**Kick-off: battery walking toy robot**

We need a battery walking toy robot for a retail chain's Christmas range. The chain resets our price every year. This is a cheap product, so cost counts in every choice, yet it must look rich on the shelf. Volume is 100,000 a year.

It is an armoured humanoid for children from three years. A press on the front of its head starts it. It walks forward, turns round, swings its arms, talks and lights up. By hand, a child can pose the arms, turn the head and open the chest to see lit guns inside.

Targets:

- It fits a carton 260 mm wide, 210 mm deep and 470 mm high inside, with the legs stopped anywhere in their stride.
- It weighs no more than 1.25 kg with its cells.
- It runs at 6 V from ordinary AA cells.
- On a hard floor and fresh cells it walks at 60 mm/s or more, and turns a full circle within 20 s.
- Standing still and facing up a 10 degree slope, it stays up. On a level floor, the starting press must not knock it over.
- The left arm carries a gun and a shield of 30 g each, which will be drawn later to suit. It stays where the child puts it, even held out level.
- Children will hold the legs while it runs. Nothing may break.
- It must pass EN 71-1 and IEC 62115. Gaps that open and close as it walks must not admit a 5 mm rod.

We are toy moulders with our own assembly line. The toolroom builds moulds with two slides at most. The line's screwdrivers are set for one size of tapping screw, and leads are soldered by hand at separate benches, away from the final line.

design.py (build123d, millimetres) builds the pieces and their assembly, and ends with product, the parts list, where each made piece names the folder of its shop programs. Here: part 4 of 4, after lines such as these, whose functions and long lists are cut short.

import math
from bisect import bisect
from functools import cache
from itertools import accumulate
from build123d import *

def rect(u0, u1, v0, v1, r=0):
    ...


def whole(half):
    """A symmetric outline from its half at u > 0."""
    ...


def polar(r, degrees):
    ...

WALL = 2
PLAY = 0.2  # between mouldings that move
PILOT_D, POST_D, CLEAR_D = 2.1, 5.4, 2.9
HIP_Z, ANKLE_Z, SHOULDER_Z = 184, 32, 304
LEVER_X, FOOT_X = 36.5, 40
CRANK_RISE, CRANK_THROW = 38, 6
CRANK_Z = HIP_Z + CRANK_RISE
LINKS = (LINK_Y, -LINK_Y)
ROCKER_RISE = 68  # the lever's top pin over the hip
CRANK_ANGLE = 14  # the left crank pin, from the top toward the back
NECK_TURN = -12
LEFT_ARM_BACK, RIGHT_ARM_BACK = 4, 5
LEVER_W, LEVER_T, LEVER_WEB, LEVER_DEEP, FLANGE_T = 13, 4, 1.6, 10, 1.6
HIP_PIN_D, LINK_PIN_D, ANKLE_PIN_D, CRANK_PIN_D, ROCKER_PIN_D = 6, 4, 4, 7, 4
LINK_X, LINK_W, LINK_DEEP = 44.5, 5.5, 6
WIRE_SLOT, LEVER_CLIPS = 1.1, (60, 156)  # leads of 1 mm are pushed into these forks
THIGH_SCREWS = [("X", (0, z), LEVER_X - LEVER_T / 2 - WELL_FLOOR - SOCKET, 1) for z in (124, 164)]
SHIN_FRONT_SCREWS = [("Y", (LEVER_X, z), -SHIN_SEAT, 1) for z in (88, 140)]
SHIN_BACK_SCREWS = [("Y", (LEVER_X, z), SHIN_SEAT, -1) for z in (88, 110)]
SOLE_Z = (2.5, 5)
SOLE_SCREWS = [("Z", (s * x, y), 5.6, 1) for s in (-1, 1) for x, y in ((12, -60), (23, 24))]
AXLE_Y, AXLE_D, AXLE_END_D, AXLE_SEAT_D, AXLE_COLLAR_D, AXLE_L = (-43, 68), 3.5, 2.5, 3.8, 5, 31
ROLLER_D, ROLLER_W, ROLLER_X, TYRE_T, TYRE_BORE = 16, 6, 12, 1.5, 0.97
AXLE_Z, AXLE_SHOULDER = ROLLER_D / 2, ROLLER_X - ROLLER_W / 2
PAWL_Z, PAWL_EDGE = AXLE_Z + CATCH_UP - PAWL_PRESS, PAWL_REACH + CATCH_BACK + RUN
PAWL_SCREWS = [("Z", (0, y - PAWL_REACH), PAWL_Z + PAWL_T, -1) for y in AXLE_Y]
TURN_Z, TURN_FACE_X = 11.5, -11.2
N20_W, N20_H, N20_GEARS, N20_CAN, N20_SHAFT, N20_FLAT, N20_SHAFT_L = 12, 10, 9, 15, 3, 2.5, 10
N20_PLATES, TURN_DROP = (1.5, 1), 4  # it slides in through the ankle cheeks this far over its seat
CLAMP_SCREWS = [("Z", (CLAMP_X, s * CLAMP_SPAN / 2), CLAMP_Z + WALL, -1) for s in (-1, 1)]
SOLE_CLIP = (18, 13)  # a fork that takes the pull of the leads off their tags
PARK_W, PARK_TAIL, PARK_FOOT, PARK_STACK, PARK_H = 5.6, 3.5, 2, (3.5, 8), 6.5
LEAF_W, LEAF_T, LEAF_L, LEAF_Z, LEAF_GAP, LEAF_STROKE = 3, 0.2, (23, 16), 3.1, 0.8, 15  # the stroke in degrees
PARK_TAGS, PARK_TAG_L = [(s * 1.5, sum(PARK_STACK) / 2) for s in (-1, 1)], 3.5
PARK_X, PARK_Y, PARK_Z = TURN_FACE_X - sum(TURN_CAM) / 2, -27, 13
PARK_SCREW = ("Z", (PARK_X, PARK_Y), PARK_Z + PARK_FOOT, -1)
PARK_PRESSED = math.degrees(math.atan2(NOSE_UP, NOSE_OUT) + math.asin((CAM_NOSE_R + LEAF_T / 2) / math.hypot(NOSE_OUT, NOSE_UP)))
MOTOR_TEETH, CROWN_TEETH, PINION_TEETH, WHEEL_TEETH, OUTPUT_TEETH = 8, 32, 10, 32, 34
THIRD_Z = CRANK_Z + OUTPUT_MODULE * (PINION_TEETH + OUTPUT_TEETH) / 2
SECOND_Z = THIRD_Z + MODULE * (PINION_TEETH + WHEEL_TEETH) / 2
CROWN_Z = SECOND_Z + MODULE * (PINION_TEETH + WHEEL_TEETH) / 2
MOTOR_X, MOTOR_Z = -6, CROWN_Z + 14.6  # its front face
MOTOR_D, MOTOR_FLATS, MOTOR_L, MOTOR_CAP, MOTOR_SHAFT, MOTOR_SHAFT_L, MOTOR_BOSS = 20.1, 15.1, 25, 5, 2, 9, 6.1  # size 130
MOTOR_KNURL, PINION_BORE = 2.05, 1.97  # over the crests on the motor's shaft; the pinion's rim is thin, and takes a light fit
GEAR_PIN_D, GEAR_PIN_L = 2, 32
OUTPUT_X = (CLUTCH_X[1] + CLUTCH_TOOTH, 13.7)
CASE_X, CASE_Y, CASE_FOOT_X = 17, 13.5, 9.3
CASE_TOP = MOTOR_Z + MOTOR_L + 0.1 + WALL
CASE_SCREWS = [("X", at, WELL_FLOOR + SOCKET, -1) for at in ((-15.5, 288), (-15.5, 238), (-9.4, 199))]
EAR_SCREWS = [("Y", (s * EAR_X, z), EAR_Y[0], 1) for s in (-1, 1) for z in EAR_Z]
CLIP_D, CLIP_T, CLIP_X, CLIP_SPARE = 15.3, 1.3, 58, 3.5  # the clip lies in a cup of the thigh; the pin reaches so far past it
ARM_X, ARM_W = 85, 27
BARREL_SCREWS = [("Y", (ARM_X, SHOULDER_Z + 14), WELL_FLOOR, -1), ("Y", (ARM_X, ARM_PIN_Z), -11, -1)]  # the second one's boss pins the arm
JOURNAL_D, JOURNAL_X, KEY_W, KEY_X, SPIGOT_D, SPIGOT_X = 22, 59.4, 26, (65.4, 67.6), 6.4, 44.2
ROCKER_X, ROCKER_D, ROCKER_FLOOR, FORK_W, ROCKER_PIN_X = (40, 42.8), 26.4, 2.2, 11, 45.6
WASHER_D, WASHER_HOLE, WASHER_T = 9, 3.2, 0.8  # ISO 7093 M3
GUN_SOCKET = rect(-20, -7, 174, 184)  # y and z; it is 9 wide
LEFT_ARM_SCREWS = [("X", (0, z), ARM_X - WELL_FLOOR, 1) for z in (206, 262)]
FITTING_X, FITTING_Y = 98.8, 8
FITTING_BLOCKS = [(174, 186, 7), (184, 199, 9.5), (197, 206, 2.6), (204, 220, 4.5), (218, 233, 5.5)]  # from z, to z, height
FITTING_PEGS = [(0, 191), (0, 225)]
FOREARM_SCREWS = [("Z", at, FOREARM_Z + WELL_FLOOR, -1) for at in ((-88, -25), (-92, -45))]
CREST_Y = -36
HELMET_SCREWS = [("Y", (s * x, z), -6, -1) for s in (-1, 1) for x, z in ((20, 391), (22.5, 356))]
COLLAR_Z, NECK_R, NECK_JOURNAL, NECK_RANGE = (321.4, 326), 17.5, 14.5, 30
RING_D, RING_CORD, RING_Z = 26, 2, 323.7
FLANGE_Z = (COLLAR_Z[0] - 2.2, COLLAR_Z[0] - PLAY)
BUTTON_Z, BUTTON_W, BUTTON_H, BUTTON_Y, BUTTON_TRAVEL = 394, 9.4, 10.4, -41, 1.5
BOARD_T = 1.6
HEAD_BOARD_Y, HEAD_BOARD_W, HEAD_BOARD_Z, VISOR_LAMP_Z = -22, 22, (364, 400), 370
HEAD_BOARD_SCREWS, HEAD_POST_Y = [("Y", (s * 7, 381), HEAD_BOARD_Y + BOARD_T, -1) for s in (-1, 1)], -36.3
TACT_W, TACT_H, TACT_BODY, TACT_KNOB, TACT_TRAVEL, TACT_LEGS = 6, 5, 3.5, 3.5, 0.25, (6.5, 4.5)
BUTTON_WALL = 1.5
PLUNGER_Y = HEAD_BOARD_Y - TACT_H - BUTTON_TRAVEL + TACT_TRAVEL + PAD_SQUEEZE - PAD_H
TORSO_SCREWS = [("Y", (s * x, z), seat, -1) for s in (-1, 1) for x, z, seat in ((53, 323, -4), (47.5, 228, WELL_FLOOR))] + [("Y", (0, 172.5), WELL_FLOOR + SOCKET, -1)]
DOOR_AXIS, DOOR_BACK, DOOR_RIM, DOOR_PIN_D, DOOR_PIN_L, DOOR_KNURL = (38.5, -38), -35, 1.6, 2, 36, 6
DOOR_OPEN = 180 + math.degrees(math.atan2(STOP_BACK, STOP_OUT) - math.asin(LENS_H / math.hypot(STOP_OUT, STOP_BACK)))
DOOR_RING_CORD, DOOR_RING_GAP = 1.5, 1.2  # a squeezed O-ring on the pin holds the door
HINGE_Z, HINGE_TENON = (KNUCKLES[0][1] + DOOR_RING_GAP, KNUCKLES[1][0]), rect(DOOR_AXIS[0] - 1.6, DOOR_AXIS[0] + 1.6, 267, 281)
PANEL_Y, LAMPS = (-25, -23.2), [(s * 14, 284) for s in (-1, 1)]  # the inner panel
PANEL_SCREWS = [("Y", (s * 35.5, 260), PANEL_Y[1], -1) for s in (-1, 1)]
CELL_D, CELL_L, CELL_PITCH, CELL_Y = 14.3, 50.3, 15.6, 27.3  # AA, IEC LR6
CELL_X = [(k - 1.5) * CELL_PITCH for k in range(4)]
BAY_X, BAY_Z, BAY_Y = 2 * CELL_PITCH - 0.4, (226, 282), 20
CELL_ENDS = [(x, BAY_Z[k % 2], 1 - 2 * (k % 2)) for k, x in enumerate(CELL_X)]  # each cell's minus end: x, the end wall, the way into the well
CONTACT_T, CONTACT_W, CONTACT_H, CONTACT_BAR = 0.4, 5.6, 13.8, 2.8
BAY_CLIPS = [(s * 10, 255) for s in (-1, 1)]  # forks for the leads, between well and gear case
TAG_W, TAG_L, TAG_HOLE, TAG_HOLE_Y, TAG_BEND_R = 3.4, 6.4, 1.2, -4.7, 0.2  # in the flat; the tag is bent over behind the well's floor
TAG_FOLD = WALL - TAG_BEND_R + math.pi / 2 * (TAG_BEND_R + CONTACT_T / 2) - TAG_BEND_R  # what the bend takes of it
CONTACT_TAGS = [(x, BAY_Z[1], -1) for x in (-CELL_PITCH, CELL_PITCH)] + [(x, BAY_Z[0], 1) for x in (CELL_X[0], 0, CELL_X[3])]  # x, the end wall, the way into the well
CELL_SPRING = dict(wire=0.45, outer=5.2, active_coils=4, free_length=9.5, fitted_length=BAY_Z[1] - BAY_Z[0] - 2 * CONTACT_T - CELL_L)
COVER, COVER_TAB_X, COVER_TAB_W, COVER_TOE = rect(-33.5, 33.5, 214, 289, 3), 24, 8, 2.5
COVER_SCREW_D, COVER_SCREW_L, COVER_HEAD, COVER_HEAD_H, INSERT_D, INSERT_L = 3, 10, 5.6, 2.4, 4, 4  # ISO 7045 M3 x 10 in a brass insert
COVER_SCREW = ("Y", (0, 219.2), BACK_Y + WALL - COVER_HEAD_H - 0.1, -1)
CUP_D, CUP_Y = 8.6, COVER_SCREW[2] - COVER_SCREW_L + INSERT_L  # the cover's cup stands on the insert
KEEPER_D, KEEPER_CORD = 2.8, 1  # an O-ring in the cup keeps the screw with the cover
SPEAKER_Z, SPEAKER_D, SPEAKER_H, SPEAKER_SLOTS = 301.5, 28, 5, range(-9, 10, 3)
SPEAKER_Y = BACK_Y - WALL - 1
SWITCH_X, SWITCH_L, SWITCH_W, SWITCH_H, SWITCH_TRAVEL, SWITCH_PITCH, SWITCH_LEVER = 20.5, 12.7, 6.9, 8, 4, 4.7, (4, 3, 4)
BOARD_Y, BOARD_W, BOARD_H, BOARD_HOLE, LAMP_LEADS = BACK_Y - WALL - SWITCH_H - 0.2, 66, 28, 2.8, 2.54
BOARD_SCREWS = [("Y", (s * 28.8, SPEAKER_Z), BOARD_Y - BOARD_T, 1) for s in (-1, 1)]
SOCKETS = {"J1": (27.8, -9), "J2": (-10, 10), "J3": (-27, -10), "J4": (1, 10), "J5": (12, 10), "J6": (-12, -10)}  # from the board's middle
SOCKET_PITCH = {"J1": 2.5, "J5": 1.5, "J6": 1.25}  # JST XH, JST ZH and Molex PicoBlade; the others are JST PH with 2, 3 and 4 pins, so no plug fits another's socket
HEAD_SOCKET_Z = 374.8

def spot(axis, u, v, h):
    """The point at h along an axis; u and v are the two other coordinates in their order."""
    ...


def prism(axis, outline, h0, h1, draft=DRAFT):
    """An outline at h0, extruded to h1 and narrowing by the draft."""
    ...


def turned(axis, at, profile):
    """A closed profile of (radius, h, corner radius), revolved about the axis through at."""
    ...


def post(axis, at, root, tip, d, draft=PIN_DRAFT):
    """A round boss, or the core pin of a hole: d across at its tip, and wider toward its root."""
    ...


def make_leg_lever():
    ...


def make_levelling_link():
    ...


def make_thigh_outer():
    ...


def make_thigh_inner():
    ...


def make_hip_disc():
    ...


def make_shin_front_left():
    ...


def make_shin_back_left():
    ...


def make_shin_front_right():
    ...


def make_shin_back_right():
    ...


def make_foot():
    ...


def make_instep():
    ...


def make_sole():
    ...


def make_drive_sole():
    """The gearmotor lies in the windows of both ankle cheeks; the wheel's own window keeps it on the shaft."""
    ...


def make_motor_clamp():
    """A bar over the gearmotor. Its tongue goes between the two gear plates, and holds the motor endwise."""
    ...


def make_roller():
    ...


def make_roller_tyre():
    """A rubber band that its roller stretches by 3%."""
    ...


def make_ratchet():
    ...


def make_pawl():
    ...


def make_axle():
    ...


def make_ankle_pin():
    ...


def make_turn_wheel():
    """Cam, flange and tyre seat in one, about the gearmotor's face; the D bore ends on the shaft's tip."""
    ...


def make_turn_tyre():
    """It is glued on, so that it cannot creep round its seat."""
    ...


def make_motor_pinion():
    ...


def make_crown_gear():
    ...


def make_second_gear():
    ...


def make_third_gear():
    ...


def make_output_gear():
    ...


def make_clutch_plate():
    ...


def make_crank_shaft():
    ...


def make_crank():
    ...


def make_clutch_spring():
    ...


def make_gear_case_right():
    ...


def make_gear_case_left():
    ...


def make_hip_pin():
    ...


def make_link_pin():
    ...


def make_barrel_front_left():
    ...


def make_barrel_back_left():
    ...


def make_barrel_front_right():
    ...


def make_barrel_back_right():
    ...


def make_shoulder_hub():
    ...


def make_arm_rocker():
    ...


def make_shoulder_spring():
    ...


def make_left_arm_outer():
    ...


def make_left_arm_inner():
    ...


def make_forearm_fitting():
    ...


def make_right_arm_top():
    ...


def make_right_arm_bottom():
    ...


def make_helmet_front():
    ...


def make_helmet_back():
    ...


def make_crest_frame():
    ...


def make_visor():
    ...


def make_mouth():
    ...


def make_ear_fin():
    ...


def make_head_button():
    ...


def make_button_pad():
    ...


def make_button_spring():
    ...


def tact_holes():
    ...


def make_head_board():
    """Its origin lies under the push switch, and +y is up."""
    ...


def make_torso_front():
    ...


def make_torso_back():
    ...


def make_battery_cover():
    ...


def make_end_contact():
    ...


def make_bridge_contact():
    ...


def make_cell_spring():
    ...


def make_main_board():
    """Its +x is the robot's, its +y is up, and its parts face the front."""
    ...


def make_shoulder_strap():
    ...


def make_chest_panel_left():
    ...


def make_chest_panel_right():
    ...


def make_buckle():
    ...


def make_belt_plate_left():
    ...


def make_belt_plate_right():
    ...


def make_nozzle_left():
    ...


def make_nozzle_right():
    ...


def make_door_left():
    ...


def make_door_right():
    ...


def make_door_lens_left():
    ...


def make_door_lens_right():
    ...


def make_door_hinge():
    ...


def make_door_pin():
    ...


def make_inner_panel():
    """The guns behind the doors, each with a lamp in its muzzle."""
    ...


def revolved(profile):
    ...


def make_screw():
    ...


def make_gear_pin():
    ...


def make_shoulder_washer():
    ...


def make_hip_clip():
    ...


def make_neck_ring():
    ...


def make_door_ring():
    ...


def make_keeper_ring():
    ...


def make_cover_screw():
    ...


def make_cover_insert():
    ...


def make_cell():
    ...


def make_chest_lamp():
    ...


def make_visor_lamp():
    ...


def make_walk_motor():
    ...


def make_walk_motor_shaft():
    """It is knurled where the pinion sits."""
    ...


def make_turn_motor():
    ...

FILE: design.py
def make_turn_motor_shaft():
    with BuildPart() as shaft:
        add([post("Z", (0, 0), -4.5, N20_SHAFT_L, N20_SHAFT, 0), post("Z", (0, 0), -4.5, -1.7, 7.4, 0)])
        add(prism("Z", rect(-2, 2, N20_FLAT - N20_SHAFT / 2, 2), 1, N20_SHAFT_L, 0), mode=Mode.SUBTRACT)
    return shaft.part


def make_park_case():
    half = PARK_W / 2
    with BuildPart() as case:
        add([prism("Z", rect(-half, half, -PARK_TAIL, PARK_STACK[1]), 0, PARK_FOOT, 0), prism("Z", rect(-half, half, *PARK_STACK), 0, PARK_H, 0)])
        Hole(CLEAR_D / 2)
        add(make_park_terminals(), mode=Mode.SUBTRACT)
        add(post("X", (PARK_STACK[1], LEAF_Z), -LEAF_W / 2 - 0.1, LEAF_W / 2 + 0.1, 2 * (LEAF_GAP + LEAF_T) + 0.1, 0), mode=Mode.SUBTRACT)
    return case.part


def make_park_lever():
    """About their root. The two leaves are drawn closed, and swing as one"""
    half = LEAF_W / 2
    with BuildPart() as leaves:
        add(post("X", (0, 0), -half, half, 2 * (LEAF_GAP + LEAF_T), 0))
        add([prism("Z", rect(-half, half, 0, length), z - LEAF_T / 2, z + LEAF_T / 2, 0) for length, z in zip(LEAF_L, (0, LEAF_GAP))])
        add(post("Z", (0, LEAF_L[1] - half), 0, LEAF_GAP, half, 0))  # the contact rivets
    return leaves.part


def make_park_terminals():
    """Two solder tags, whose feet are moulded into the case."""
    tag = whole([(1.5, PARK_H - 2), (1.5, PARK_H - 1), (0.9, PARK_H - 1), (0.9, PARK_H + PARK_TAG_L)])
    with BuildPart() as tags:
        add([prism("X", [(y + u, z) for u, z in tag], x - 0.15, x + 0.15, 0) for x, y in PARK_TAGS])
    return tags.part


def make_speaker():
    r = SPEAKER_D / 2
    with BuildPart() as speaker:
        add(turned("Z", (0, 0), [(0, -SPEAKER_H), (6.75, -SPEAKER_H, 0.5), (6.75, -3.1), (r - 2.6, -3.1), (r - 2.3, -1.1), (r, -1.1), (r, 0), (r - 2, 0), (r - 2, -0.4), (5, -1.8), (0, -0.6)]))
        add(prism("Z", rect(-2.6, 2.6, -10.7, -7.1), -3.1, -3.9, 0))  # solder pads
    return speaker.part


def make_power_switch():
    lever_l, lever_w, _ = SWITCH_LEVER
    with BuildPart() as switch:
        Box(SWITCH_L, SWITCH_W, SWITCH_H, align=(Align.CENTER, Align.CENTER, Align.MIN))
        with Locations((0, 0, SWITCH_H)):
            Box(lever_l + SWITCH_TRAVEL + 0.2, lever_w + 0.2, 2, mode=Mode.SUBTRACT)
        with Locations(*[(k * SWITCH_PITCH, 0, -1.2) for k in (-1, 0, 1)]):
            Box(1.2, 0.4, 4)
    return switch.part


def make_power_switch_lever():
    lever_l, lever_w, lever_h = SWITCH_LEVER
    with BuildPart() as lever:
        with Locations((-SWITCH_TRAVEL / 2, 0, SWITCH_H - 0.95)):
            Box(lever_l, lever_w, lever_h + 0.95, align=(Align.CENTER, Align.CENTER, Align.MIN))
    return lever.part


def make_push_switch():
    with BuildPart() as switch:
        Box(TACT_W, TACT_W, TACT_BODY, align=(Align.CENTER, Align.CENTER, Align.MIN))
        with Locations((0, 0, TACT_BODY)):
            Cylinder(TACT_KNOB / 2 + 0.1, 2.6, mode=Mode.SUBTRACT)
        with Locations(*[(x, y, -1.1) for x, y in tact_holes()]):
            Box(0.6, 0.7, 4.8)
    return switch.part


def make_push_switch_knob():
    return revolved([(0, TACT_BODY - 0.8), (TACT_KNOB / 2, TACT_BODY - 0.8), (TACT_KNOB / 2, TACT_H, 0.15), (0, TACT_H)])


# Places. s is 1 for the robot's left and -1 for its right.
SIDES, SIDE_NAME = (1, -1), {1: "left", -1: "right"}
TURNED = {1: Location(), -1: Rot(0, 0, 180)}  # a piece that serves both sides
X, Y, Z = Vector(1, 0, 0), Vector(0, 1, 0), Vector(0, 0, 1)


def swung(z, degrees):
    return Pos(0, 0, z) * Rot(degrees, 0, 0) * Pos(0, 0, -z)


def facing(origin, z_dir, x_dir):
    return Plane(origin, x_dir=x_dir, z_dir=z_dir).location


def point(place, *at):
    return (place * Pos(*at)).position


def heading(place, way):
    return point(place, way) - place.position


def rocker_angle(leg):
    rise, back = polar(ROCKER_RISE, -leg)
    return math.degrees(math.atan2(back, SHOULDER_Z - HIP_Z - rise))


PIN_UP, PIN_BACK = polar(CRANK_THROW, CRANK_ANGLE)
LEG_ANGLE = {s: -math.degrees(math.atan2(s * PIN_BACK, CRANK_RISE + s * PIN_UP)) for s in SIDES}
LEG_SWING = math.degrees(math.asin(CRANK_THROW / CRANK_RISE))
ARM_SWING = rocker_angle(-LEG_SWING)
LEG = {s: swung(HIP_Z, LEG_ANGLE[s]) for s in SIDES}
ANKLE = {s: point(LEG[s], s * FOOT_X, 0, ANKLE_Z) for s in SIDES}
SOLE = {s: Pos(ANKLE[s] - Z * ANKLE_Z) for s in SIDES}
ROCKER = {s: swung(SHOULDER_Z, rocker_angle(LEG_ANGLE[s])) for s in SIDES}
ARM = {1: swung(SHOULDER_Z, LEFT_ARM_BACK), -1: swung(SHOULDER_Z, RIGHT_ARM_BACK)}
HEAD = Rot(0, 0, NECK_TURN)
HEAD_BOARD = HEAD * facing((0, HEAD_BOARD_Y + BOARD_T, BUTTON_Z), -Y, X)
ON_HEAD_BOARD = HEAD_BOARD * Pos(0, 0, BOARD_T)
SWITCH = facing((SWITCH_X, BOARD_Y, SPEAKER_Z), Y, -Z)  # up is off, down is on
TURN_MOTOR = SOLE[-1] * facing((TURN_FACE_X, 0, TURN_Z), -X, -Y)
PARK = SOLE[-1] * Pos(PARK_X, PARK_Y, PARK_Z)
PARK_LEVER = PARK * Pos(0, PARK_STACK[1], LEAF_Z) * Rot(PARK_PRESSED, 0, 0)
COVER_CUP = facing(spot("Y", *COVER_SCREW[1], CUP_Y), Y, X)
AXLES = [(s, end, point(SOLE[s], 0, y, AXLE_Z)) for s in SIDES for end, y in zip(("toe", "heel"), AXLE_Y)]
ROLLERS = [facing(at + X * t * ROLLER_X, X * t, Z) for _, _, at in AXLES for t in SIDES]
RATIOS = [-OUTPUT_TEETH / PINION_TEETH, -WHEEL_TEETH / PINION_TEETH, -WHEEL_TEETH / PINION_TEETH, -CROWN_TEETH / MOTOR_TEETH]
*GEAR_ANGLES, MOTOR_ANGLE = accumulate(RATIOS, lambda angle, ratio: angle * ratio, initial=-CRANK_ANGLE)
OUTPUT, THIRD, SECOND, CROWN = (Pos(0, 0, z) * Rot(angle, 0, 0) * facing((0, 0, 0), X, Z) for z, angle in zip((CRANK_Z, THIRD_Z, SECOND_Z, CROWN_Z), GEAR_ANGLES))
MOTOR = facing((MOTOR_X, 0, MOTOR_Z), -Z, Y)


def driven(screws, place=Location(), s=1):
    """Where the screws of a list stand; s = -1 mirrors them."""
    mirrored = lambda v: Vector(s * v.X, v.Y, v.Z)
    return [place * Plane(mirrored(spot(axis, *at, seat)), z_dir=mirrored(spot(axis, 0, 0, -way))).location for axis, at, seat, way in screws]


SCREWS = {"case": driven(CASE_SCREWS), "ears": driven(EAR_SCREWS), "torso": driven(TORSO_SCREWS), "board": driven(BOARD_SCREWS), "panel": driven(PANEL_SCREWS),
          "helmet": driven(HELMET_SCREWS, HEAD), "head board": driven(HEAD_BOARD_SCREWS, HEAD), "clamp": driven(CLAMP_SCREWS, SOLE[-1]), "park": driven([PARK_SCREW], SOLE[-1]),
          ("arm", 1): driven(LEFT_ARM_SCREWS, ARM[1]), ("arm", -1): driven(FOREARM_SCREWS, ARM[-1])}
for s in SIDES:
    SCREWS |= {("barrel", s): driven(BARREL_SCREWS, ARM[s], s), ("hub", s): driven([("X", (0, SHOULDER_Z), SPIGOT_X - WASHER_T, 1)], ARM[s], s),
               ("thigh", s): driven(THIGH_SCREWS, LEG[s], s), ("knee", s): driven(SHIN_FRONT_SCREWS, LEG[s], s), ("calf", s): driven(SHIN_BACK_SCREWS, LEG[s], s),
               ("sole", s): driven(SOLE_SCREWS, SOLE[s]), ("pawl", s): driven(PAWL_SCREWS, SOLE[s])}
FIRST_SCREW = dict(zip(SCREWS, accumulate(map(len, SCREWS.values()), initial=1)))


def screws(*sets):
    return [f"Screw-{FIRST_SCREW[name] + k}" for name in sets for k in range(len(SCREWS[name]))]


def copies(piece, *numbers):
    return [f"{piece}-{n}" for n in numbers]


def one(*pieces):
    return [f"{piece}-1" for piece in pieces]


def sided(s, *pieces):
    """The copies on one side: of shared pieces, or of handed ones, whose names end in a space."""
    return [f"{piece}{SIDE_NAME[s]}-1" if piece.endswith(" ") else f"{piece}-{SIDES.index(s) + 1}" for piece in pieces]


def put(names, way=None, travel=40, place=Location()):
    return {"put": names, "from": heading(place, way), "travel": travel} if way else {"put": names}


def drive_in(name):
    return put(screws(name), Z, 50, SCREWS[name][0])


def group(name, *steps):
    return {"group": name, "steps": list(steps)}


def hinge(name, on, at, axis=X, **more):
    return {"name": name, "type": "hinge", "on": on, "moves": name, "at": at, "axis": axis, **more}


def about(middle, half):
    return [-half - middle, half - middle]


def wires(colours, apart, *through):
    """Leads side by side. through: (body, point, direction); apart: from one lead to the next, in all or for each point."""
    steps = apart if isinstance(apart, list) else [apart] * len(through)
    return [{"d": 1, "finish": f"{colour} plastic", "through": [[body, Vector(at) + step * (k - (len(colours) - 1) / 2), Vector(way)] for (body, at, way), step in zip(through, steps)]}
            for k, colour in enumerate(colours)]


def ankle_pins(s):
    return copies("Ankle pin", *(3 * SIDES.index(s) + k for k in (1, 2, 3)))


def front_link(s):
    return copies("Levelling link", SIDES.index(s) + 3)


def wheel_set(k):
    """Each wheel is pressed home on its own, before the set goes into the sole."""
    pair = 2 * k - 1, 2 * k
    return [*[group(f"roller {j}", put(copies("Roller", j)), put(copies("Roller tyre", j), Z, 10, ROLLERS[j - 1])) for j in pair],
            group(f"wheel set {k}", put(copies("Axle", k)), put(copies("Ratchet", k), X, 25), *[put([f"@roller {j}"], X * t, 12) for j, t in zip(pair, SIDES)])]


def leg_steps(s):
    side, n = SIDE_NAME[s], 2 * SIDES.index(s)
    sole, axles = ("Sole-1" if s > 0 else "Drive sole-1"), (n + 1, n + 2)
    steps, turning = [step for k in axles for step in wheel_set(k)], []
    if s < 0:
        steps += [group("tyred wheel", put(one("Turn wheel")), put(one("Turn tyre"), -X, 10)),
                  group("turning unit", put(one("Turn motor", "Turn motor shaft")), put(["@tyred wheel"], -X, 12))]
        turning = [{"put": ["@turning unit"], "path": [Z * TURN_DROP, -X * 55]}, put(one("Motor clamp"), Z), drive_in("clamp"),
                   put(one("Park switch", "Park switch terminals", "Park switch lever"), Z), drive_in("park")]
    return [*steps, group(f"{side} leg", put([sole]), *[put([f"@wheel set {k}"], Z) for k in axles], put(copies("Pawl", *axles), Z), drive_in(("pawl", s)), *turning,
                          put(sided(s, "Leg lever"), Z), put(sided(s, "Levelling link"), Y), put(front_link(s), -Y), put(ankle_pins(s), X),
                          {"put": sided(s, "Foot"), "path": [Z * 10, heading(LEG[s], Z * 270)]}, drive_in(("sole", s)), put(sided(s, "Instep"), Z),
                          put(sided(s, "Thigh outer"), X * s), put(sided(s, "Thigh inner"), -X * s), drive_in(("thigh", s)),
                          put(sided(s, "Shin front "), -Y, 70, LEG[s]), drive_in(("knee", s)), put(sided(s, "Shin back "), Y, 70, LEG[s]), drive_in(("calf", s)))]


def shoulder_steps(s):
    """The fork goes over the lever's pin, and the drum swings back into its two saddles."""
    name, swing = f"{SIDE_NAME[s]} shoulder", 35
    return [group(name, put(sided(s, "Shoulder hub")), *[put(sided(s, piece), -X * s) for piece in ("Arm rocker", "Shoulder spring", "Shoulder washer")], drive_in(("hub", s))),
            put([f"@{name}"], Z, 40, Rot(swing, 0, 0) * ROCKER[s]) | {"turn": {"at": point(LEG[s], s * ROCKER_X[0], 0, HIP_Z + ROCKER_RISE), "axis": X, "angle": swing}}]


def arm_steps(s):
    """The barrel closes round the hub's key plate once the torso is shut."""
    side = SIDE_NAME[s]
    limb = ([put(one("Left arm outer")), put(one("Left arm inner"), -X), drive_in(("arm", s)), put(one("Forearm fitting"), X)] if s > 0 else
            [put(one("Right arm bottom")), put(one("Right arm top"), Z, 40, ARM[s]), drive_in(("arm", s))])
    return [group(f"{side} limb", *limb), group(f"{side} arm", put(sided(s, "Barrel back ")), put([f"@{side} limb"], -Y, 50, ARM[s])),
            put([f"@{side} arm"], Y, 120, ARM[s]), put(sided(s, "Barrel front "), -Y, 90, ARM[s]), drive_in(("barrel", s))]


if __name__ == "__main__":
    screw, lever, link, foot, instep = make_screw(), make_leg_lever(), make_levelling_link(), make_foot(), make_instep()
    thigh_outer, thigh_inner, hip_disc, hub, rocker = make_thigh_outer(), make_thigh_inner(), make_hip_disc(), make_shoulder_hub(), make_arm_rocker()
    assembly = Compound(children=[
        Location() * make_torso_back(),  # Torso back-1
        Location() * make_torso_front(),  # Torso front-1
        *[TURNED[s] * make_shoulder_strap() for s in SIDES],  # Shoulder strap
        Location() * make_chest_panel_left(),  # Chest panel left-1
        Location() * make_chest_panel_right(),  # Chest panel right-1
        Location() * make_buckle(),  # Buckle-1
        Location() * make_belt_plate_left(),  # Belt plate left-1
        Location() * make_belt_plate_right(),  # Belt plate right-1
        Location() * make_nozzle_left(),  # Nozzle left-1
        Location() * make_nozzle_right(),  # Nozzle right-1
        Location() * make_door_left(),  # Door left-1
        Location() * make_door_right(),  # Door right-1
        Location() * make_door_lens_left(),  # Door lens left-1
        Location() * make_door_lens_right(),  # Door lens right-1
        *[Pos((s - 1) * DOOR_AXIS[0], 0, 0) * make_door_hinge() for s in SIDES],  # Door hinge
        *[Pos(s * DOOR_AXIS[0], DOOR_AXIS[1], sum(HINGE_Z) / 2) * make_door_pin() for s in SIDES],  # Door pin
        *[Pos(s * DOOR_AXIS[0], DOOR_AXIS[1], HINGE_Z[0] - DOOR_RING_GAP / 2) * make_door_ring() for s in SIDES],  # Door ring
        Location() * make_inner_panel(),  # Inner panel-1
        *[facing((x, PANEL_Y[1] + 1, z), -Y, X) * make_chest_lamp() for x, z in LAMPS],  # Chest lamp
        Location() * make_battery_cover(),  # Battery cover-1
        COVER_CUP * Pos(0, 0, COVER_SCREW_L - INSERT_L) * make_cover_screw(),  # Cover screw-1
        COVER_CUP * Pos(0, 0, KEEPER_CORD) * make_keeper_ring(),  # Keeper ring-1
        COVER_CUP * make_cover_insert(),  # Cover insert-1
        *[Pos(x, BAY_Y, z) * Rot(0, 90 - 90 * way, 0) * make_bridge_contact() for x, z, way in CONTACT_TAGS if x not in CELL_X],  # Bridge contact
        *[Pos(x, BAY_Y, z) * make_end_contact() for x, z, _ in CONTACT_TAGS if x in CELL_X],  # End contact
        *[facing((x, CELL_Y, z + way * CONTACT_T), Z * way, X) * make_cell_spring() for x, z, way in CELL_ENDS],  # Cell spring
        *[facing((x, CELL_Y, z + way * (CONTACT_T + CELL_SPRING["fitted_length"])), Z * way, X) * make_cell() for x, z, way in CELL_ENDS],  # Cell
        facing((0, SPEAKER_Y, SPEAKER_Z), Y, -X) * make_speaker(),  # Speaker-1
        facing((0, BOARD_Y, SPEAKER_Z), -Y, X) * make_main_board(),  # Main board-1
        SWITCH * make_power_switch(),  # Power switch-1
        SWITCH * make_power_switch_lever(),  # Power switch lever-1
        Location() * make_gear_case_right(),  # Gear case right-1
        Location() * make_gear_case_left(),  # Gear case left-1
        MOTOR * make_walk_motor(),  # Walk motor-1
        MOTOR * make_walk_motor_shaft(),  # Walk motor shaft-1
        Pos(MOTOR_X, 0, MOTOR_Z - MOTOR_SHAFT_L) * Rot(0, 0, MOTOR_ANGLE) * make_motor_pinion(),  # Motor pinion-1
        *[facing((-GEAR_PIN_L / 2, 0, z), X, Z) * make_gear_pin() for z in (CROWN_Z, SECOND_Z, THIRD_Z)],  # Gear pin
        CROWN * make_crown_gear(),  # Crown gear-1
        SECOND * make_second_gear(),  # Second gear-1
        THIRD * make_third_gear(),  # Third gear-1
        OUTPUT * make_output_gear(),  # Output gear-1
        OUTPUT * make_clutch_plate(),  # Clutch plate-1
        OUTPUT * Pos(0, 0, OUTPUT_X[1]) * make_clutch_spring(),  # Clutch spring-1
        OUTPUT * make_crank_shaft(),  # Crank shaft-1
        *[OUTPUT * Rot(0, 90 - 90 * s, 0) * make_crank() for s in SIDES],  # Crank
        facing((0, 0, HIP_Z), X, Z) * make_hip_pin(),  # Hip pin-1
        *[facing((0, y, HIP_Z), X, Z) * make_link_pin() for y in LINKS],  # Link pin
        *[facing((s * (CLIP_X + PLAY), 0, HIP_Z), X * s, Z) * make_hip_clip() for s in SIDES],  # Hip clip
        *[LEG[s] * TURNED[s] * lever for s in SIDES],  # Leg lever
        *[Pos(0, y, 0) * LEG[s] * TURNED[s] * link for y in LINKS for s in SIDES],  # Levelling link
        *[LEG[s] * TURNED[s] * thigh_outer for s in SIDES],  # Thigh outer
        *[LEG[s] * TURNED[s] * thigh_inner for s in SIDES],  # Thigh inner
        *[LEG[s] * TURNED[s] * hip_disc for s in SIDES],  # Hip disc
        LEG[1] * make_shin_front_left(),  # Shin front left-1
        LEG[1] * make_shin_back_left(),  # Shin back left-1
        LEG[-1] * make_shin_front_right(),  # Shin front right-1
        LEG[-1] * make_shin_back_right(),  # Shin back right-1
        *[SOLE[s] * foot for s in SIDES],  # Foot
        *[SOLE[s] * instep for s in SIDES],  # Instep
        SOLE[1] * make_sole(),  # Sole-1
        SOLE[-1] * make_drive_sole(),  # Drive sole-1
        *[SOLE[s] * facing((0, y, ANKLE_Z), X, Z) * make_ankle_pin() for s in SIDES for y in (0, *LINKS)],  # Ankle pin
        *[facing(at, X, Z) * make_axle() for _, _, at in AXLES],  # Axle
        *[facing(at, X, Z) * make_ratchet() for _, _, at in AXLES],  # Ratchet
        *[place * make_roller() for place in ROLLERS],  # Roller
        *[place * make_roller_tyre() for place in ROLLERS],  # Roller tyre
        *[SOLE[s] * Pos(*at, PAWL_Z) * Rot(0, 0, 90) * make_pawl() for s in SIDES for _, at, _, _ in PAWL_SCREWS],  # Pawl
        TURN_MOTOR * make_turn_motor(),  # Turn motor-1
        TURN_MOTOR * make_turn_motor_shaft(),  # Turn motor shaft-1
        TURN_MOTOR * make_turn_wheel(),  # Turn wheel-1
        TURN_MOTOR * make_turn_tyre(),  # Turn tyre-1
        SOLE[-1] * make_motor_clamp(),  # Motor clamp-1
        PARK * make_park_case(),  # Park switch-1
        PARK * make_park_terminals(),  # Park switch terminals-1
        PARK_LEVER * make_park_lever(),  # Park switch lever-1
        ARM[1] * make_barrel_front_left(),  # Barrel front left-1
        ARM[1] * make_barrel_back_left(),  # Barrel back left-1
        ARM[-1] * make_barrel_front_right(),  # Barrel front right-1
        ARM[-1] * make_barrel_back_right(),  # Barrel back right-1
        *[ARM[s] * TURNED[s] * hub for s in SIDES],  # Shoulder hub
        *[ROCKER[s] * TURNED[s] * rocker for s in SIDES],  # Arm rocker
        *[facing((s * SPIGOT_X, 0, SHOULDER_Z), X * s, Z) * make_shoulder_spring() for s in SIDES],  # Shoulder spring
        *[facing((s * SPIGOT_X, 0, SHOULDER_Z), -X * s, Z) * make_shoulder_washer() for s in SIDES],  # Shoulder washer
        ARM[1] * make_left_arm_outer(),  # Left arm outer-1
        ARM[1] * make_left_arm_inner(),  # Left arm inner-1
        ARM[1] * make_forearm_fitting(),  # Forearm fitting-1
        ARM[-1] * make_right_arm_top(),  # Right arm top-1
        ARM[-1] * make_right_arm_bottom(),  # Right arm bottom-1
        HEAD * make_helmet_front(),  # Helmet front-1
        HEAD * make_helmet_back(),  # Helmet back-1
        HEAD * make_crest_frame(),  # Crest frame-1
        HEAD * make_visor(),  # Visor-1
        HEAD * make_mouth(),  # Mouth-1
        *[HEAD * TURNED[s] * make_ear_fin() for s in SIDES],  # Ear fin
        HEAD * make_head_button(),  # Head button-1
        HEAD * facing((0, PLUNGER_Y, BUTTON_Z), Y, X) * make_button_pad(),  # Button pad-1
        ON_HEAD_BOARD * Pos(0, 0, TACT_BODY) * make_button_spring(),  # Button spring-1
        HEAD_BOARD * make_head_board(),  # Head board-1
        ON_HEAD_BOARD * make_push_switch(),  # Push switch-1
        ON_HEAD_BOARD * make_push_switch_knob(),  # Push switch knob-1
        ON_HEAD_BOARD * Pos(0, VISOR_LAMP_Z - BUTTON_Z, 0) * make_visor_lamp(),  # Visor lamp-1
        Pos(0, 0, RING_Z) * make_neck_ring(),  # Neck ring-1
        *[place * screw for places in SCREWS.values() for place in places],  # Screw
    ])

    MADE = [
        ("ABS", "black plastic", ["Torso back", "Torso front", "Battery cover", "Helmet front", "Helmet back", "Left arm outer", "Left arm inner", "Right arm top", "Right arm bottom",
                                  "Shin front left", "Shin back left", "Shin front right", "Shin back right", "Foot", "Sole", "Drive sole", "Motor clamp"]),
        ("ABS", "#b9bec4 paint", ["Chest panel left", "Chest panel right", "Buckle", "Belt plate left", "Belt plate right", "Nozzle left", "Nozzle right", "Inner panel", "Crest frame", "Mouth",
                                  "Barrel front left", "Barrel back left", "Barrel front right", "Barrel back right", "Forearm fitting", "Thigh outer", "Thigh inner", "Instep"]),
        ("ABS", "#b08656 paint", ["Shoulder strap", "Hip disc"]),
        ("ABS", "gold", ["Door left", "Door right", "Door hinge", "Ear fin"]),
        ("ABS", "#6a0c1a plastic", ["Visor", "Door lens left", "Door lens right"]),
        ("ABS", "#12418c plastic", ["Head button"]),
        ("ABS", "#e6dfc8 plastic", ["Gear case right", "Gear case left", "Arm rocker"]),
        ("PA6-GF30", "#3a3a3a plastic", ["Leg lever", "Levelling link"]),
        ("acetal (POM)", "white plastic", ["Motor pinion", "Second gear", "Output gear", "Crank", "Shoulder hub", "Roller", "Ratchet"]),
        ("PA6", "#e8e2c0 plastic", ["Crown gear", "Third gear", "Clutch plate", "Turn wheel"]),
        ("rubber NR", "black rubber", ["Roller tyre", "Turn tyre", "Button pad"]),
        ("cold-heading steel C10C", "zinc steel", ["Axle", "Ankle pin", "Hip pin", "Link pin", "Door pin", "Crank shaft"]),
        ("steel DC01", "nickel", ["Bridge contact", "End contact"]),
        ("stainless spring steel 301", "stainless steel", ["Pawl"]),
        ("stainless steel 304", "stainless steel", ["Button spring"]),
        ("spring steel", "nickel", ["Cell spring"]),
        ("spring steel", "steel", ["Clutch spring", "Shoulder spring"]),
        ("FR4", "green", ["Main board", "Head board"]),
    ]
    WALK_MOTOR, TURN_GEARMOTOR = f"small brushed DC motor 130, 6 V, 12500 rpm, 1.5 A stalled, knurled shaft, {MOTOR_KNURL} over the crests", "micro metal gear motor N20, 6 V, 100 rpm"
    SLIDE_SWITCH, PUSH_SWITCH = "slide switch SPDT, 12.7 x 6.9, 4 mm travel, lever 4", "tactile switch 6 x 6 x 5, through-hole, 0.6 N"
    LEAF_SWITCH = "leaf switch for toys, normally open, 23 mm leaf, 16 V 0.5 A, screw foot"
    PIECES = {name: {"folder": name.lower().replace(" ", "_"), "material": material, "finish": finish} for material, finish, names in MADE for name in names} | {
        "Screw": {"bought": "TAPPING 2.6x8"},
        "Gear pin": {"bought": f"ISO2338 {GEAR_PIN_D}x{GEAR_PIN_L}"},
        "Door ring": {"bought": f"ORING {DOOR_PIN_D}x{DOOR_RING_CORD}"},
        "Cover screw": {"bought": f"ISO7045 M{COVER_SCREW_D}x{COVER_SCREW_L}"},
        "Cover insert": {"bought": f"INSERT M{COVER_SCREW_D}x{INSERT_L}"},
        "Keeper ring": {"bought": f"ORING {KEEPER_D}x{KEEPER_CORD}"},
        "Cell": {"bought": "CELL AA", "grams": 23},  # alkaline
        "Chest lamp": {"bought": "LED 5", "finish": "red plastic"},
        "Visor lamp": {"bought": "LED 3", "finish": "red plastic"},
        "Neck ring": {"bought": f"ORING {RING_D}x{RING_CORD}"},
        "Shoulder washer": {"bought": "large or penny washer ISO7093 M3, 9 x 0.8, zinc steel", "material": "steel", "finish": "zinc steel", "grams": 0.35},
        "Hip clip": {"bought": f"push-on shaft clip {HIP_PIN_D} mm, spring steel", "material": "spring steel", "finish": "blackened steel", "grams": 0.36},
        "Walk motor": {"bought": WALK_MOTOR, "material": "steel", "finish": "zinc steel", "grams": 16.6},
        "Walk motor shaft": {"bought": WALK_MOTOR, "material": "steel", "finish": "steel", "grams": 0.27},
        "Turn motor": {"bought": TURN_GEARMOTOR, "material": "steel", "finish": "zinc steel", "grams": 8.5},
        "Turn motor shaft": {"bought": TURN_GEARMOTOR, "material": "steel", "finish": "steel", "grams": 1.5},
        "Speaker": {"bought": "toy loudspeaker with mylar cone, 28 mm, 8 ohm, 0.5 W", "material": "zinc steel", "finish": "zinc steel", "grams": 5.5},
        "Power switch": {"bought": SLIDE_SWITCH, "material": "zinc steel", "finish": "zinc steel", "grams": 1.54},
        "Power switch lever": {"bought": SLIDE_SWITCH, "material": "pom", "finish": "black plastic", "grams": 0.3},
        "Park switch": {"bought": LEAF_SWITCH, "material": "pbt", "finish": "black plastic", "grams": 0.3},
        "Park switch terminals": {"bought": LEAF_SWITCH, "material": "phosphor bronze", "finish": "silver-plated", "grams": 0.04},
        "Park switch lever": {"bought": LEAF_SWITCH, "material": "phosphor bronze", "finish": "silver-plated", "grams": 0.25},
        "Push switch": {"bought": PUSH_SWITCH, "material": "pa6", "finish": "black plastic", "grams": 0.25},
        "Push switch knob": {"bought": PUSH_SWITCH, "material": "pom", "finish": "grey plastic", "grams": 0.034},
    }
    PIECES["Pawl"]["flexible"] = PIECES["Bridge contact"]["set"] = PIECES["End contact"]["set"] = True

    BODIES = {
        "torso": [],
        "crank": one("Crank shaft", "Clutch plate", "Output gear", "Clutch spring") + copies("Crank", 1, 2),  # the output gear rides out and slips when a leg is held
        "third gear": one("Third gear"), "second gear": one("Second gear"), "crown gear": one("Crown gear"), "motor": one("Walk motor shaft", "Motor pinion"),
        "neck": one("Helmet front", "Helmet back", "Crest frame", "Visor", "Mouth", "Head board", "Push switch", "Visor lamp", "Neck ring", "Button spring") + copies("Ear fin", 1, 2) + screws("helmet", "head board"),
        "button": one("Head button", "Button pad"), "push switch": one("Push switch knob"), "power": one("Power switch lever"),
        "turn": one("Turn motor shaft", "Turn wheel", "Turn tyre"), "park switch": one("Park switch lever"),
    }
    JOINTS = [
        hinge("crank", "torso", Z * CRANK_Z), hinge("third gear", "torso", Z * THIRD_Z), hinge("second gear", "torso", Z * SECOND_Z), hinge("crown gear", "torso", Z * CROWN_Z),
        hinge("motor", "torso", MOTOR.position, Z),
        hinge("neck", "torso", Z * RING_Z, Z, range=about(NECK_TURN, NECK_RANGE), holds_by=one("Neck ring", "Torso back")),
        {"name": "button", "type": "slide", "on": "neck", "moves": "button", "at": point(HEAD, 0, CREST_Y, BUTTON_Z), "axis": heading(HEAD, Y), "range": [0, BUTTON_TRAVEL]},
        {"name": "push switch", "type": "slide", "on": "neck", "moves": "push switch", "at": point(ON_HEAD_BOARD, 0, 0, TACT_H), "axis": heading(HEAD, Y), "range": [0, TACT_TRAVEL]},
        {"name": "power", "type": "slide", "on": "torso", "moves": "power", "at": point(SWITCH, 0, 0, SWITCH_H), "axis": -Z, "range": [0, SWITCH_TRAVEL], "holds_by": one("Power switch", "Power switch lever")},
    ]

    JOINS = [
        *[[*one(trim, "Torso front"), "glue"] for trim in ("Chest panel left", "Chest panel right", "Buckle", "Belt plate left", "Belt plate right", "Nozzle left", "Nozzle right")],
        *[[*one(trim, "Helmet front"), "glue"] for trim in ("Crest frame", "Visor", "Mouth")],
        *[[tag, "Torso back-1", "stake"] for tag in copies("Bridge contact", 1, 2, 3) + copies("End contact", 1, 2)],  # the tags are bent over, not upset
        *[[f"Cell spring-{k}", plate, "solder"] for k, plate in enumerate(["End contact-1", *copies("Bridge contact", 1, 3, 2)], 1)],
        *[[lamp, "Inner panel-1", "glue"] for lamp in copies("Chest lamp", 1, 2)],
        *[[*one(part, board), "solder"] for part, board in (("Power switch", "Main board"), ("Push switch", "Head board"), ("Visor lamp", "Head board"))],
        *[[*one(*pair), "press"] for pair in (("Motor pinion", "Walk motor shaft"), ("Clutch plate", "Crank shaft"), ("Turn wheel", "Turn motor shaft"),
                                              ("Hip pin", "Gear case left"), ("Button pad", "Head button"))],
        *[[pin, "Gear case left-1", "press"] for pin in copies("Link pin", 1, 2)],
        [*one("Cover insert", "Torso back"), "press"],  # set in hot
        *[[*one(*pair), "glue"] for pair in (("Speaker", "Torso back"), ("Forearm fitting", "Left arm outer"), ("Turn tyre", "Turn wheel"))],
    ]
    LOOPS, STOPS = [], [{"joint": "neck", "at": at, "between": one("Helmet front", "Torso front")} for at in about(NECK_TURN, NECK_RANGE)]
    STOPS += [{"joint": "button", "at": at, "between": one("Head button", other)} for at, other in ((0, "Helmet front"), (BUTTON_TRAVEL, "Head board"))]
    for s in SIDES:
        side, n = SIDE_NAME[s], 2 * SIDES.index(s)
        hip, ankle, level, front, swing, arm, door = (f"{side} {name}" for name in ("hip", "ankle", "link", "front link", "swing", "arm", "door"))
        sole = "Sole-1" if s > 0 else "Drive sole-1"
        limb = one("Left arm outer", "Left arm inner", "Forearm fitting") if s > 0 else one("Right arm top", "Right arm bottom")
        BODIES |= {
            hip: sided(s, "Leg lever", "Thigh outer", "Thigh inner", "Hip disc", "Shin front ", "Shin back ") + screws(("thigh", s), ("knee", s), ("calf", s)),
            level: sided(s, "Levelling link"), front: front_link(s),
            ankle: [sole, *sided(s, "Foot", "Instep"), *ankle_pins(s), *copies("Pawl", n + 1, n + 2), *screws(("sole", s), ("pawl", s))]
            + (one("Turn motor", "Motor clamp", "Park switch", "Park switch terminals") + screws("clamp", "park") if s < 0 else []),
            swing: sided(s, "Arm rocker"),
            arm: limb + sided(s, "Barrel front ", "Barrel back ", "Shoulder hub", "Shoulder spring", "Shoulder washer") + screws(("arm", s), ("barrel", s), ("hub", s)),
            door: sided(s, "Door ", "Door lens "),
        }
        shoulder = (s * JOURNAL_X, 0, SHOULDER_Z)
        JOINTS += [
            hinge(hip, "torso", (s * LEVER_X, 0, HIP_Z), range=about(LEG_ANGLE[s], LEG_SWING)),
            *[hinge(name, "torso", (s * LINK_X, y, HIP_Z), range=about(LEG_ANGLE[s], LEG_SWING)) for name, y in zip((level, front), LINKS)],
            hinge(ankle, hip, ANKLE[s], range=about(-LEG_ANGLE[s], LEG_SWING)),
            hinge(swing, "torso", shoulder, range=about(rocker_angle(LEG_ANGLE[s]), ARM_SWING)),
            hinge(arm, swing, shoulder, holds_by=sided(s, "Shoulder hub", "Arm rocker")),
            hinge(door, "torso", (s * DOOR_AXIS[0], DOOR_AXIS[1], HINGE_Z[0]), Z * s, range=[0, DOOR_OPEN], holds_by=sided(s, "Door ring", "Door "))
            | ({"after": {arm: 60}} if s < 0 else {}),  # the bent right forearm is swung out of the door's way first
        ]
        LOOPS += [
            {"between": [hip, "crank"], "type": "slot", "at": (s * LEVER_X, s * PIN_BACK, CRANK_Z + s * PIN_UP), "axis": X, "along": heading(LEG[s], Z)},
            *[{"between": [name, ankle], "at": ANKLE[s] + Y * y, "axis": X} for name, y in zip((level, front), LINKS)],
            {"between": [swing, hip], "type": "slot", "at": point(LEG[s], s * ROCKER_X[1], 0, HIP_Z + ROCKER_RISE), "axis": X, "along": heading(ROCKER[s], Z)},
        ]
        STOPS += [{"joint": door, "at": 0, "between": [*sided(s, "Door "), "Torso front-1"]}, {"joint": door, "at": DOOR_OPEN, "between": sided(s, "Door lens ", "Chest panel ")}]
        JOINS += [[*sided(s, piece), other, how] for piece, other, how in (("Shoulder strap", "Torso front-1", "glue"), ("Door hinge", "Torso front-1", "glue"), ("Ear fin", "Helmet front-1", "glue"),
                                                                           ("Crank", "Crank shaft-1", "press"), ("Hip clip", "Hip pin-1", "press"))]
        JOINS += [[*sided(s, *pair), how] for *pair, how in (("Door lens ", "Door ", "glue"), ("Door pin", "Door hinge", "press"), ("Hip disc", "Thigh outer", "glue"), ("Instep", "Foot", "glue"))]
        JOINS += [[pin, sole, "press"] for pin in ankle_pins(s)]
    for k, (s, end, at) in enumerate(AXLES, 1):
        name, pair = f"{SIDE_NAME[s]} {end} roller", (2 * k - 1, 2 * k)
        BODIES[name] = copies("Axle", k) + copies("Ratchet", k) + copies("Roller", *pair) + copies("Roller tyre", *pair)
        JOINTS.append(hinge(name, f"{SIDE_NAME[s]} ankle", at))
        JOINS += [[wheel, f"Axle-{k}", "press"] for wheel in copies("Ratchet", k) + copies("Roller", *pair)] + [[f"Roller tyre-{j}", f"Roller-{j}", "press"] for j in pair]
    JOINTS += [hinge("turn", "right ankle", TURN_MOTOR.position, -X),
               hinge("park switch", "right ankle", PARK_LEVER.position, range=[-PARK_PRESSED, LEAF_STROKE - PARK_PRESSED])]

    ORDER = [
        group("motor", put(one("Walk motor", "Walk motor shaft")), put(one("Motor pinion"), -Z, 10)),
        group("clutch", put(one("Crank shaft")), put(one("Clutch plate"), X), put(one("Output gear"), X)),
        group("gearbox", put(one("Gear case right")), put(["@motor"], X), put(copies("Gear pin", 1, 2, 3), X), *[put(one(gear), X) for gear in ("Crown gear", "Second gear", "Third gear")],
              put(["@clutch"], X, 70), put(one("Gear case left"), X), drive_in("case"), put(one("Clutch spring"), X), put(["Crank-1"], X), put(["Crank-2"], -X), put(one("Hip pin") + copies("Link pin", 1, 2), X, 100)),
        *[step for s in SIDES for step in leg_steps(s)],
        group("works", put(["@gearbox"]), *[put(names, X * s, 70) for s in SIDES for names in ([f"@{SIDE_NAME[s]} leg"], sided(s, "Hip clip"), sided(s, "Hip disc"))]),
        group("head board", put(one("Head board")), put(one("Push switch", "Push switch knob"), -Y, 10, HEAD), put(one("Visor lamp"), -Y, 10, HEAD)),
        group("padded button", put(one("Head button")), put(one("Button pad"), Y, 10, HEAD)),
        group("head", put(one("Helmet front")), *[put([name], Y, 50, HEAD) for name in [*one("Visor", "Mouth"), "@padded button", "Button spring-1", "@head board"]], drive_in("head board"),
              put(one("Helmet back"), Y, 50, HEAD), drive_in("helmet"), put(one("Crest frame"), -Y, 10, HEAD), *[put(sided(s, "Ear fin"), X * s, 20, HEAD) for s in SIDES],
              {"put": one("Neck ring"), "in_place": "opened"}),  # the ring is stretched over the neck's flange
        *[group(f"{SIDE_NAME[s]} door", put(sided(s, "Door ")), put(sided(s, "Door lens "), -Y, 10), put(sided(s, "Door hinge"), X * s, 15), put(sided(s, "Door ring"), X * s, 15), put(sided(s, "Door pin"), -Z, 60)) for s in SIDES],
        group("guns", put(one("Inner panel")), put(copies("Chest lamp", 1, 2), Y, 15)),
        group("chest", put(one("Torso front")), put(["@guns"], Y, 50), drive_in("panel"),
              put(one("Chest panel left", "Chest panel right", "Buckle", "Belt plate left", "Belt plate right", "Nozzle left", "Nozzle right"), -Y, 20), put(["@left door"], -Y, 20), put(["@right door"], -Y, 20)),
        group("main board", put(one("Main board")), put(one("Power switch", "Power switch lever"), Y, 10)),
        *[group(f"contact {k}", put([plate]), put([f"Cell spring-{k}"], Z * CELL_ENDS[k - 1][2], 10)) for k, plate in enumerate(["End contact-1", *copies("Bridge contact", 1, 3, 2)], 1)],
        group("cover", put(one("Battery cover")), put(one("Keeper ring"), -Y, 15)),
        put(one("Torso back")), put(one("Cover insert"), Y, 15), *[put([f"@contact {k}"], Y, 30) for k in (1, 2, 3, 4)], put(["End contact-2"], Y, 30),
        put(one("Speaker"), -Y), put(["@main board"], -Y), drive_in("board"),
        put(["@works"], -Y, 120), drive_in("ears"), *[step for s in SIDES for step in shoulder_steps(s)], put(["@head"], -Y, 80), put(["@chest"], -Y, 100), drive_in("torso"),
        *[{"put": sided(s, "Shoulder strap"), "path": [Z * 6, X * s * 90]} for s in SIDES], *[step for s in SIDES for step in arm_steps(s)],
        put(copies("Cell", 1, 2, 3, 4), Y, 30), {"put": ["@cover"], "path": [-Z * (COVER_TOE + PLAY), Y * 20]}, put(one("Cover screw"), Y, 20),
    ]

    # One rail: four AA cells, 6 V, through the slide switch, a 1.1 A resettable fuse and a Schottky diode on the main board.
    # A micropower low-dropout regulator makes 3.3 V (15 mA) from it for the chip and the head.
    # Walk motor (0.3 A; 0.85 A stalled, pulsed at 80%): resettable fuse that holds 0.35 A and trips at 0.75, transistor Q1, socket J2.
    # Turn motor (0.1 A; 0.3 A stalled): resettable fuse that holds 0.12 A and trips at 0.29, Q2, J3, down the right leg.
    # Park switch: J3, through Q5 to an input of the chip, which is low when the wheel is parked. The chip stops Q2 on its pulse, and cuts it off if none comes for a second.
    # Chest lamps in series (12 mA): Q3, J5.   Visor lamp (10 mA, Q3) and push switch: 3.3 V, J4, through the neck.   Speaker (8 ohm): Q4, J6.
    PLUG_Y = BOARD_Y - BOARD_T - 4
    plug = lambda name, pin=0: ("torso", (SOCKETS[name][0] + pin * SOCKET_PITCH.get(name, 2) / 2, PLUG_Y, SPEAKER_Z + SOCKETS[name][1]), -Y)
    tag = lambda x: ("torso", (x, BAY_Y - WALL - CONTACT_T, BAY_Z[0] + TAG_FOLD + TAG_HOLE_Y), Z - Y)
    lead = lambda k, s: (LAMPS[k][0] + s * LAMP_LEADS / 2, PANEL_Y[1] + 5, LAMPS[k][1])
    behind_case, over_case, beside_lever = (CASE_Y + BAY_Y - WALL) / 2, CASE_TOP + 8, (LEVER_W + WIRE_SLOT) / 2
    (leg_x, clip_z), (cell_x, _) = BAY_CLIPS
    in_leg = lambda x, z, way=-Z: ("right hip", point(LEG[-1], x, beside_lever, z), heading(LEG[-1], way))
    in_foot = lambda at, way: ("right ankle", point(SOLE[-1], *at), way)
    turn_tag = lambda s, way: in_foot((TURN_FACE_X + N20_GEARS + N20_CAN + 2, s * N20_W / 3, TURN_Z + 0.9), way)
    park_tag = lambda k: in_foot((PARK_X + PARK_TAGS[k][0], PARK_Y + PARK_TAGS[k][1], PARK_Z + PARK_H + PARK_TAG_L), -Z)
    # The leg's leads lie in a fork behind the gear case, in two on the lever and in one on the sole, with a slack bend at hip and ankle.
    leg_way = [(plug("J3"), X * 2), (("torso", (-22, behind_case, 287), X - Z), Y * 1.1), (("torso", (leg_x, behind_case, 272), -Z), Y * 1.1), (("torso", (leg_x, behind_case, clip_z), -Z), Y * 1.1),
               (("torso", (leg_x - 1.5, behind_case, 212), -Z), Y * 1.1), (("torso", (-11.5, 9, 196), -Y - 2 * Z), Y * 1.1), (in_leg(-17, HIP_Z + 1, -X - Z / 2), Z * 1.1),
               (in_leg(-27, 174, -X - Z), X * 1.1), (in_leg(2.6 - LEVER_X, LEVER_CLIPS[1]), X * 1.1), (in_leg(-30, 140), X * 1.1), (in_leg(-30, 88), X * 1.1),
               (in_leg(2.6 - LEVER_X, LEVER_CLIPS[0]), X * 1.1), (in_foot((15, 12, 41), X + Y - 2 * Z), X * 1.1), (in_foot((SOLE_CLIP[0], 23, 17), -Z), Y * 1.1),
               (in_foot((*SOLE_CLIP, SOLE_Z[1] + 3), -Y), Z * -1.1)]
    down_leg = wires(["red", "grey", "yellow"], [step for _, step in leg_way], *[at for at, _ in leg_way])
    to_switch = lambda k: [in_foot((16 + 3 * k, -19, 20), -Y), in_foot((0, -25 - 2 * k, 28), -X), park_tag(1 - k)]
    for lead_wire, ends in zip(down_leg, ([turn_tag(1, -X - Y)], [in_foot((20, 2, 10), -Y), turn_tag(-1, -X - Y)], [in_foot((22, 0, 8), -Y), *to_switch(1)])):
        lead_wire["through"] += [list(end) for end in ends]
    # The lamps' leads hang in a loop beside the gear case: they are plugged in while the chest lies beside the back.
    slack = lambda s: [("torso", (s * 20, 0, over_case - 2), -Y - Z), ("torso", (s * 24, -4, 262), -Z), ("torso", (s * 24, -10, 246), -Y), ("torso", (s * 24, -15, 262), Z), ("torso", (s * 21, -14, 280), Z - X * s)]
    up_back = lambda k: [("torso", (cell_x, behind_case + k, 238), Z), ("torso", (cell_x, behind_case + k, clip_z), Z), ("torso", (cell_x + 2, behind_case + k, 276), Z), ("torso", (21, behind_case + k, 287), X + Z)]
    CABLES = [
        *wires(["red"], X, tag(CELL_X[3]), ("torso", (16, behind_case, 226), -X), *up_back(-0.6), (*plug("J1", -1)[:2], Y)),
        *wires(["black"], X, tag(CELL_X[0]), ("torso", (-14, behind_case - 1.6, 219), X), ("torso", (3, behind_case, 222), X + Z), *up_back(0.6), (*plug("J1", 1)[:2], Y)),
        *wires(["red", "blue"], [X * 2, Y * 8 + X * 2, Y * 2 * MOTOR_D / 3], plug("J2"), ("torso", (MOTOR_X, 4, over_case + 2), -Y - Z), ("torso", (MOTOR_X, 0, MOTOR_Z + MOTOR_L + 3), -Z)),
        *wires(["orange"], X, plug("J5", 1), *slack(1), ("torso", lead(1, 1), -Y)),
        *wires(["orange"], X, ("torso", lead(1, -1), Y), ("torso", (0, -16, 277), -X), ("torso", lead(0, 1), -Y)),
        *wires(["brown"], X, plug("J5", -1), *slack(-1), ("torso", lead(0, -1), -Y)),
        *wires(["white", "white"], [X * SOCKET_PITCH["J6"], *[X * 2] * 4], plug("J6"), ("torso", (SOCKETS["J6"][0], 16, 289), -Z), ("torso", (SOCKETS["J6"][0], 21, 285.9), Y), ("torso", (-5, 27, 285.9), X + Y), ("torso", (0, 29.6, SPEAKER_Z - 9), Z)),
        *wires(["red", "black", "yellow", "green"], X * 2, plug("J4"), ("torso", (0, 3, FLANGE_Z[0] - 2), Z), ("neck", (0, 3, 348), Z),
               ("neck", point(HEAD, 0, HEAD_BOARD_Y + BOARD_T + 4, HEAD_SOCKET_Z), heading(HEAD, -Y))),
        *down_leg, *wires(["red"], X, turn_tag(1, Z), in_foot((17, -4, 20), -Y), *to_switch(0)),
    ]
    STRIDE = 2 * (HIP_Z - ANKLE_Z) * CRANK_THROW / CRANK_RISE
    product = {
        "name": "Battery walking toy robot",
        "yearly": 100000,
        "pieces": PIECES, "bodies": BODIES, "joins": JOINS, "joints": JOINTS, "stops": STOPS, "loops": LOOPS,
        "couples": [{"follows": follows, "drive": drive, "ratio": ratio, "between": one(*pair)} for ratio, (follows, drive, *pair) in zip(RATIOS, (
            ("third gear", "crank", "Third gear", "Output gear"), ("second gear", "third gear", "Second gear", "Third gear"),
            ("crown gear", "second gear", "Crown gear", "Second gear"), ("motor", "crown gear", "Motor pinion", "Crown gear")))],
        "followers": [{"joint": "push switch", "between": one("Push switch knob", "Button pad"), "toward": -1},
                      {"joint": "park switch", "between": one("Park switch lever", "Turn wheel"), "toward": -1}],
        "bends": [[f"Pawl-{k}", f"Ratchet-{k}"] for k in (1, 2, 3, 4)],
        "springs": [{"copy": "Button spring-1", "from": ["neck", point(ON_HEAD_BOARD, 0, 0, TACT_BODY)], "to": ["button", point(HEAD, 0, BUTTON_Y + BUTTON_WALL, BUTTON_Z)]}],
        "rolls": {"along": -Y, "wheels": [[f"{SIDE_NAME[s]} {end} roller", *copies("Roller tyre", 2 * k - 1, 2 * k)] for k, (s, end, _) in enumerate(AXLES, 1)]},  # forward only, and each foot in turn
        "drives": [{"joint": "crank", "by": one("Walk motor", "Walk motor shaft"), "rated": 0.06, "peak": 0.15, "speed": 300},
                   {"joint": "turn", "by": one("Turn motor", "Turn motor shaft"), "rated": 0.03, "peak": 0.12, "speed": 540}],
        "tools": [{"on": "Left arm inner-1", "at": point(ARM[1], ARM_X, GUN_SOCKET[1][0], GUN_SOCKET[0][1] + 5), "payload_kg": 0.03},
                  {"on": "Forearm fitting-1", "at": point(ARM[1], FITTING_X + FITTING_BLOCKS[1][2], *FITTING_PEGS[0]), "payload_kg": 0.03}],  # a gun and a shield
        "cables": CABLES,
        "order": ORDER,
        "show": [{"move": {"power": SWITCH_TRAVEL, "button": BUTTON_TRAVEL}, "seconds": 0.4}, {"move": {"button": 0, "neck": -NECK_TURN}, "light": True, "seconds": 0.4},
                 {"move": {"crank": 720, "roll": 4 * STRIDE}, "seconds": 2.4, "steady": True},
                 {"move": {"left door": 90, "right door": 90, "left arm": -80, "right arm": -25}, "light": True, "seconds": 1.2},
                 {"move": {"turn": 720, "neck": 30}, "seconds": 1.3, "steady": True},
                 {"move": {"left door": 0, "right door": 0, "left arm": 0, "right arm": 0, "neck": 0}, "seconds": 1}],
        "spec": {"size": [232, 171, 419], "grams": 1130, "volts": 6},
    }
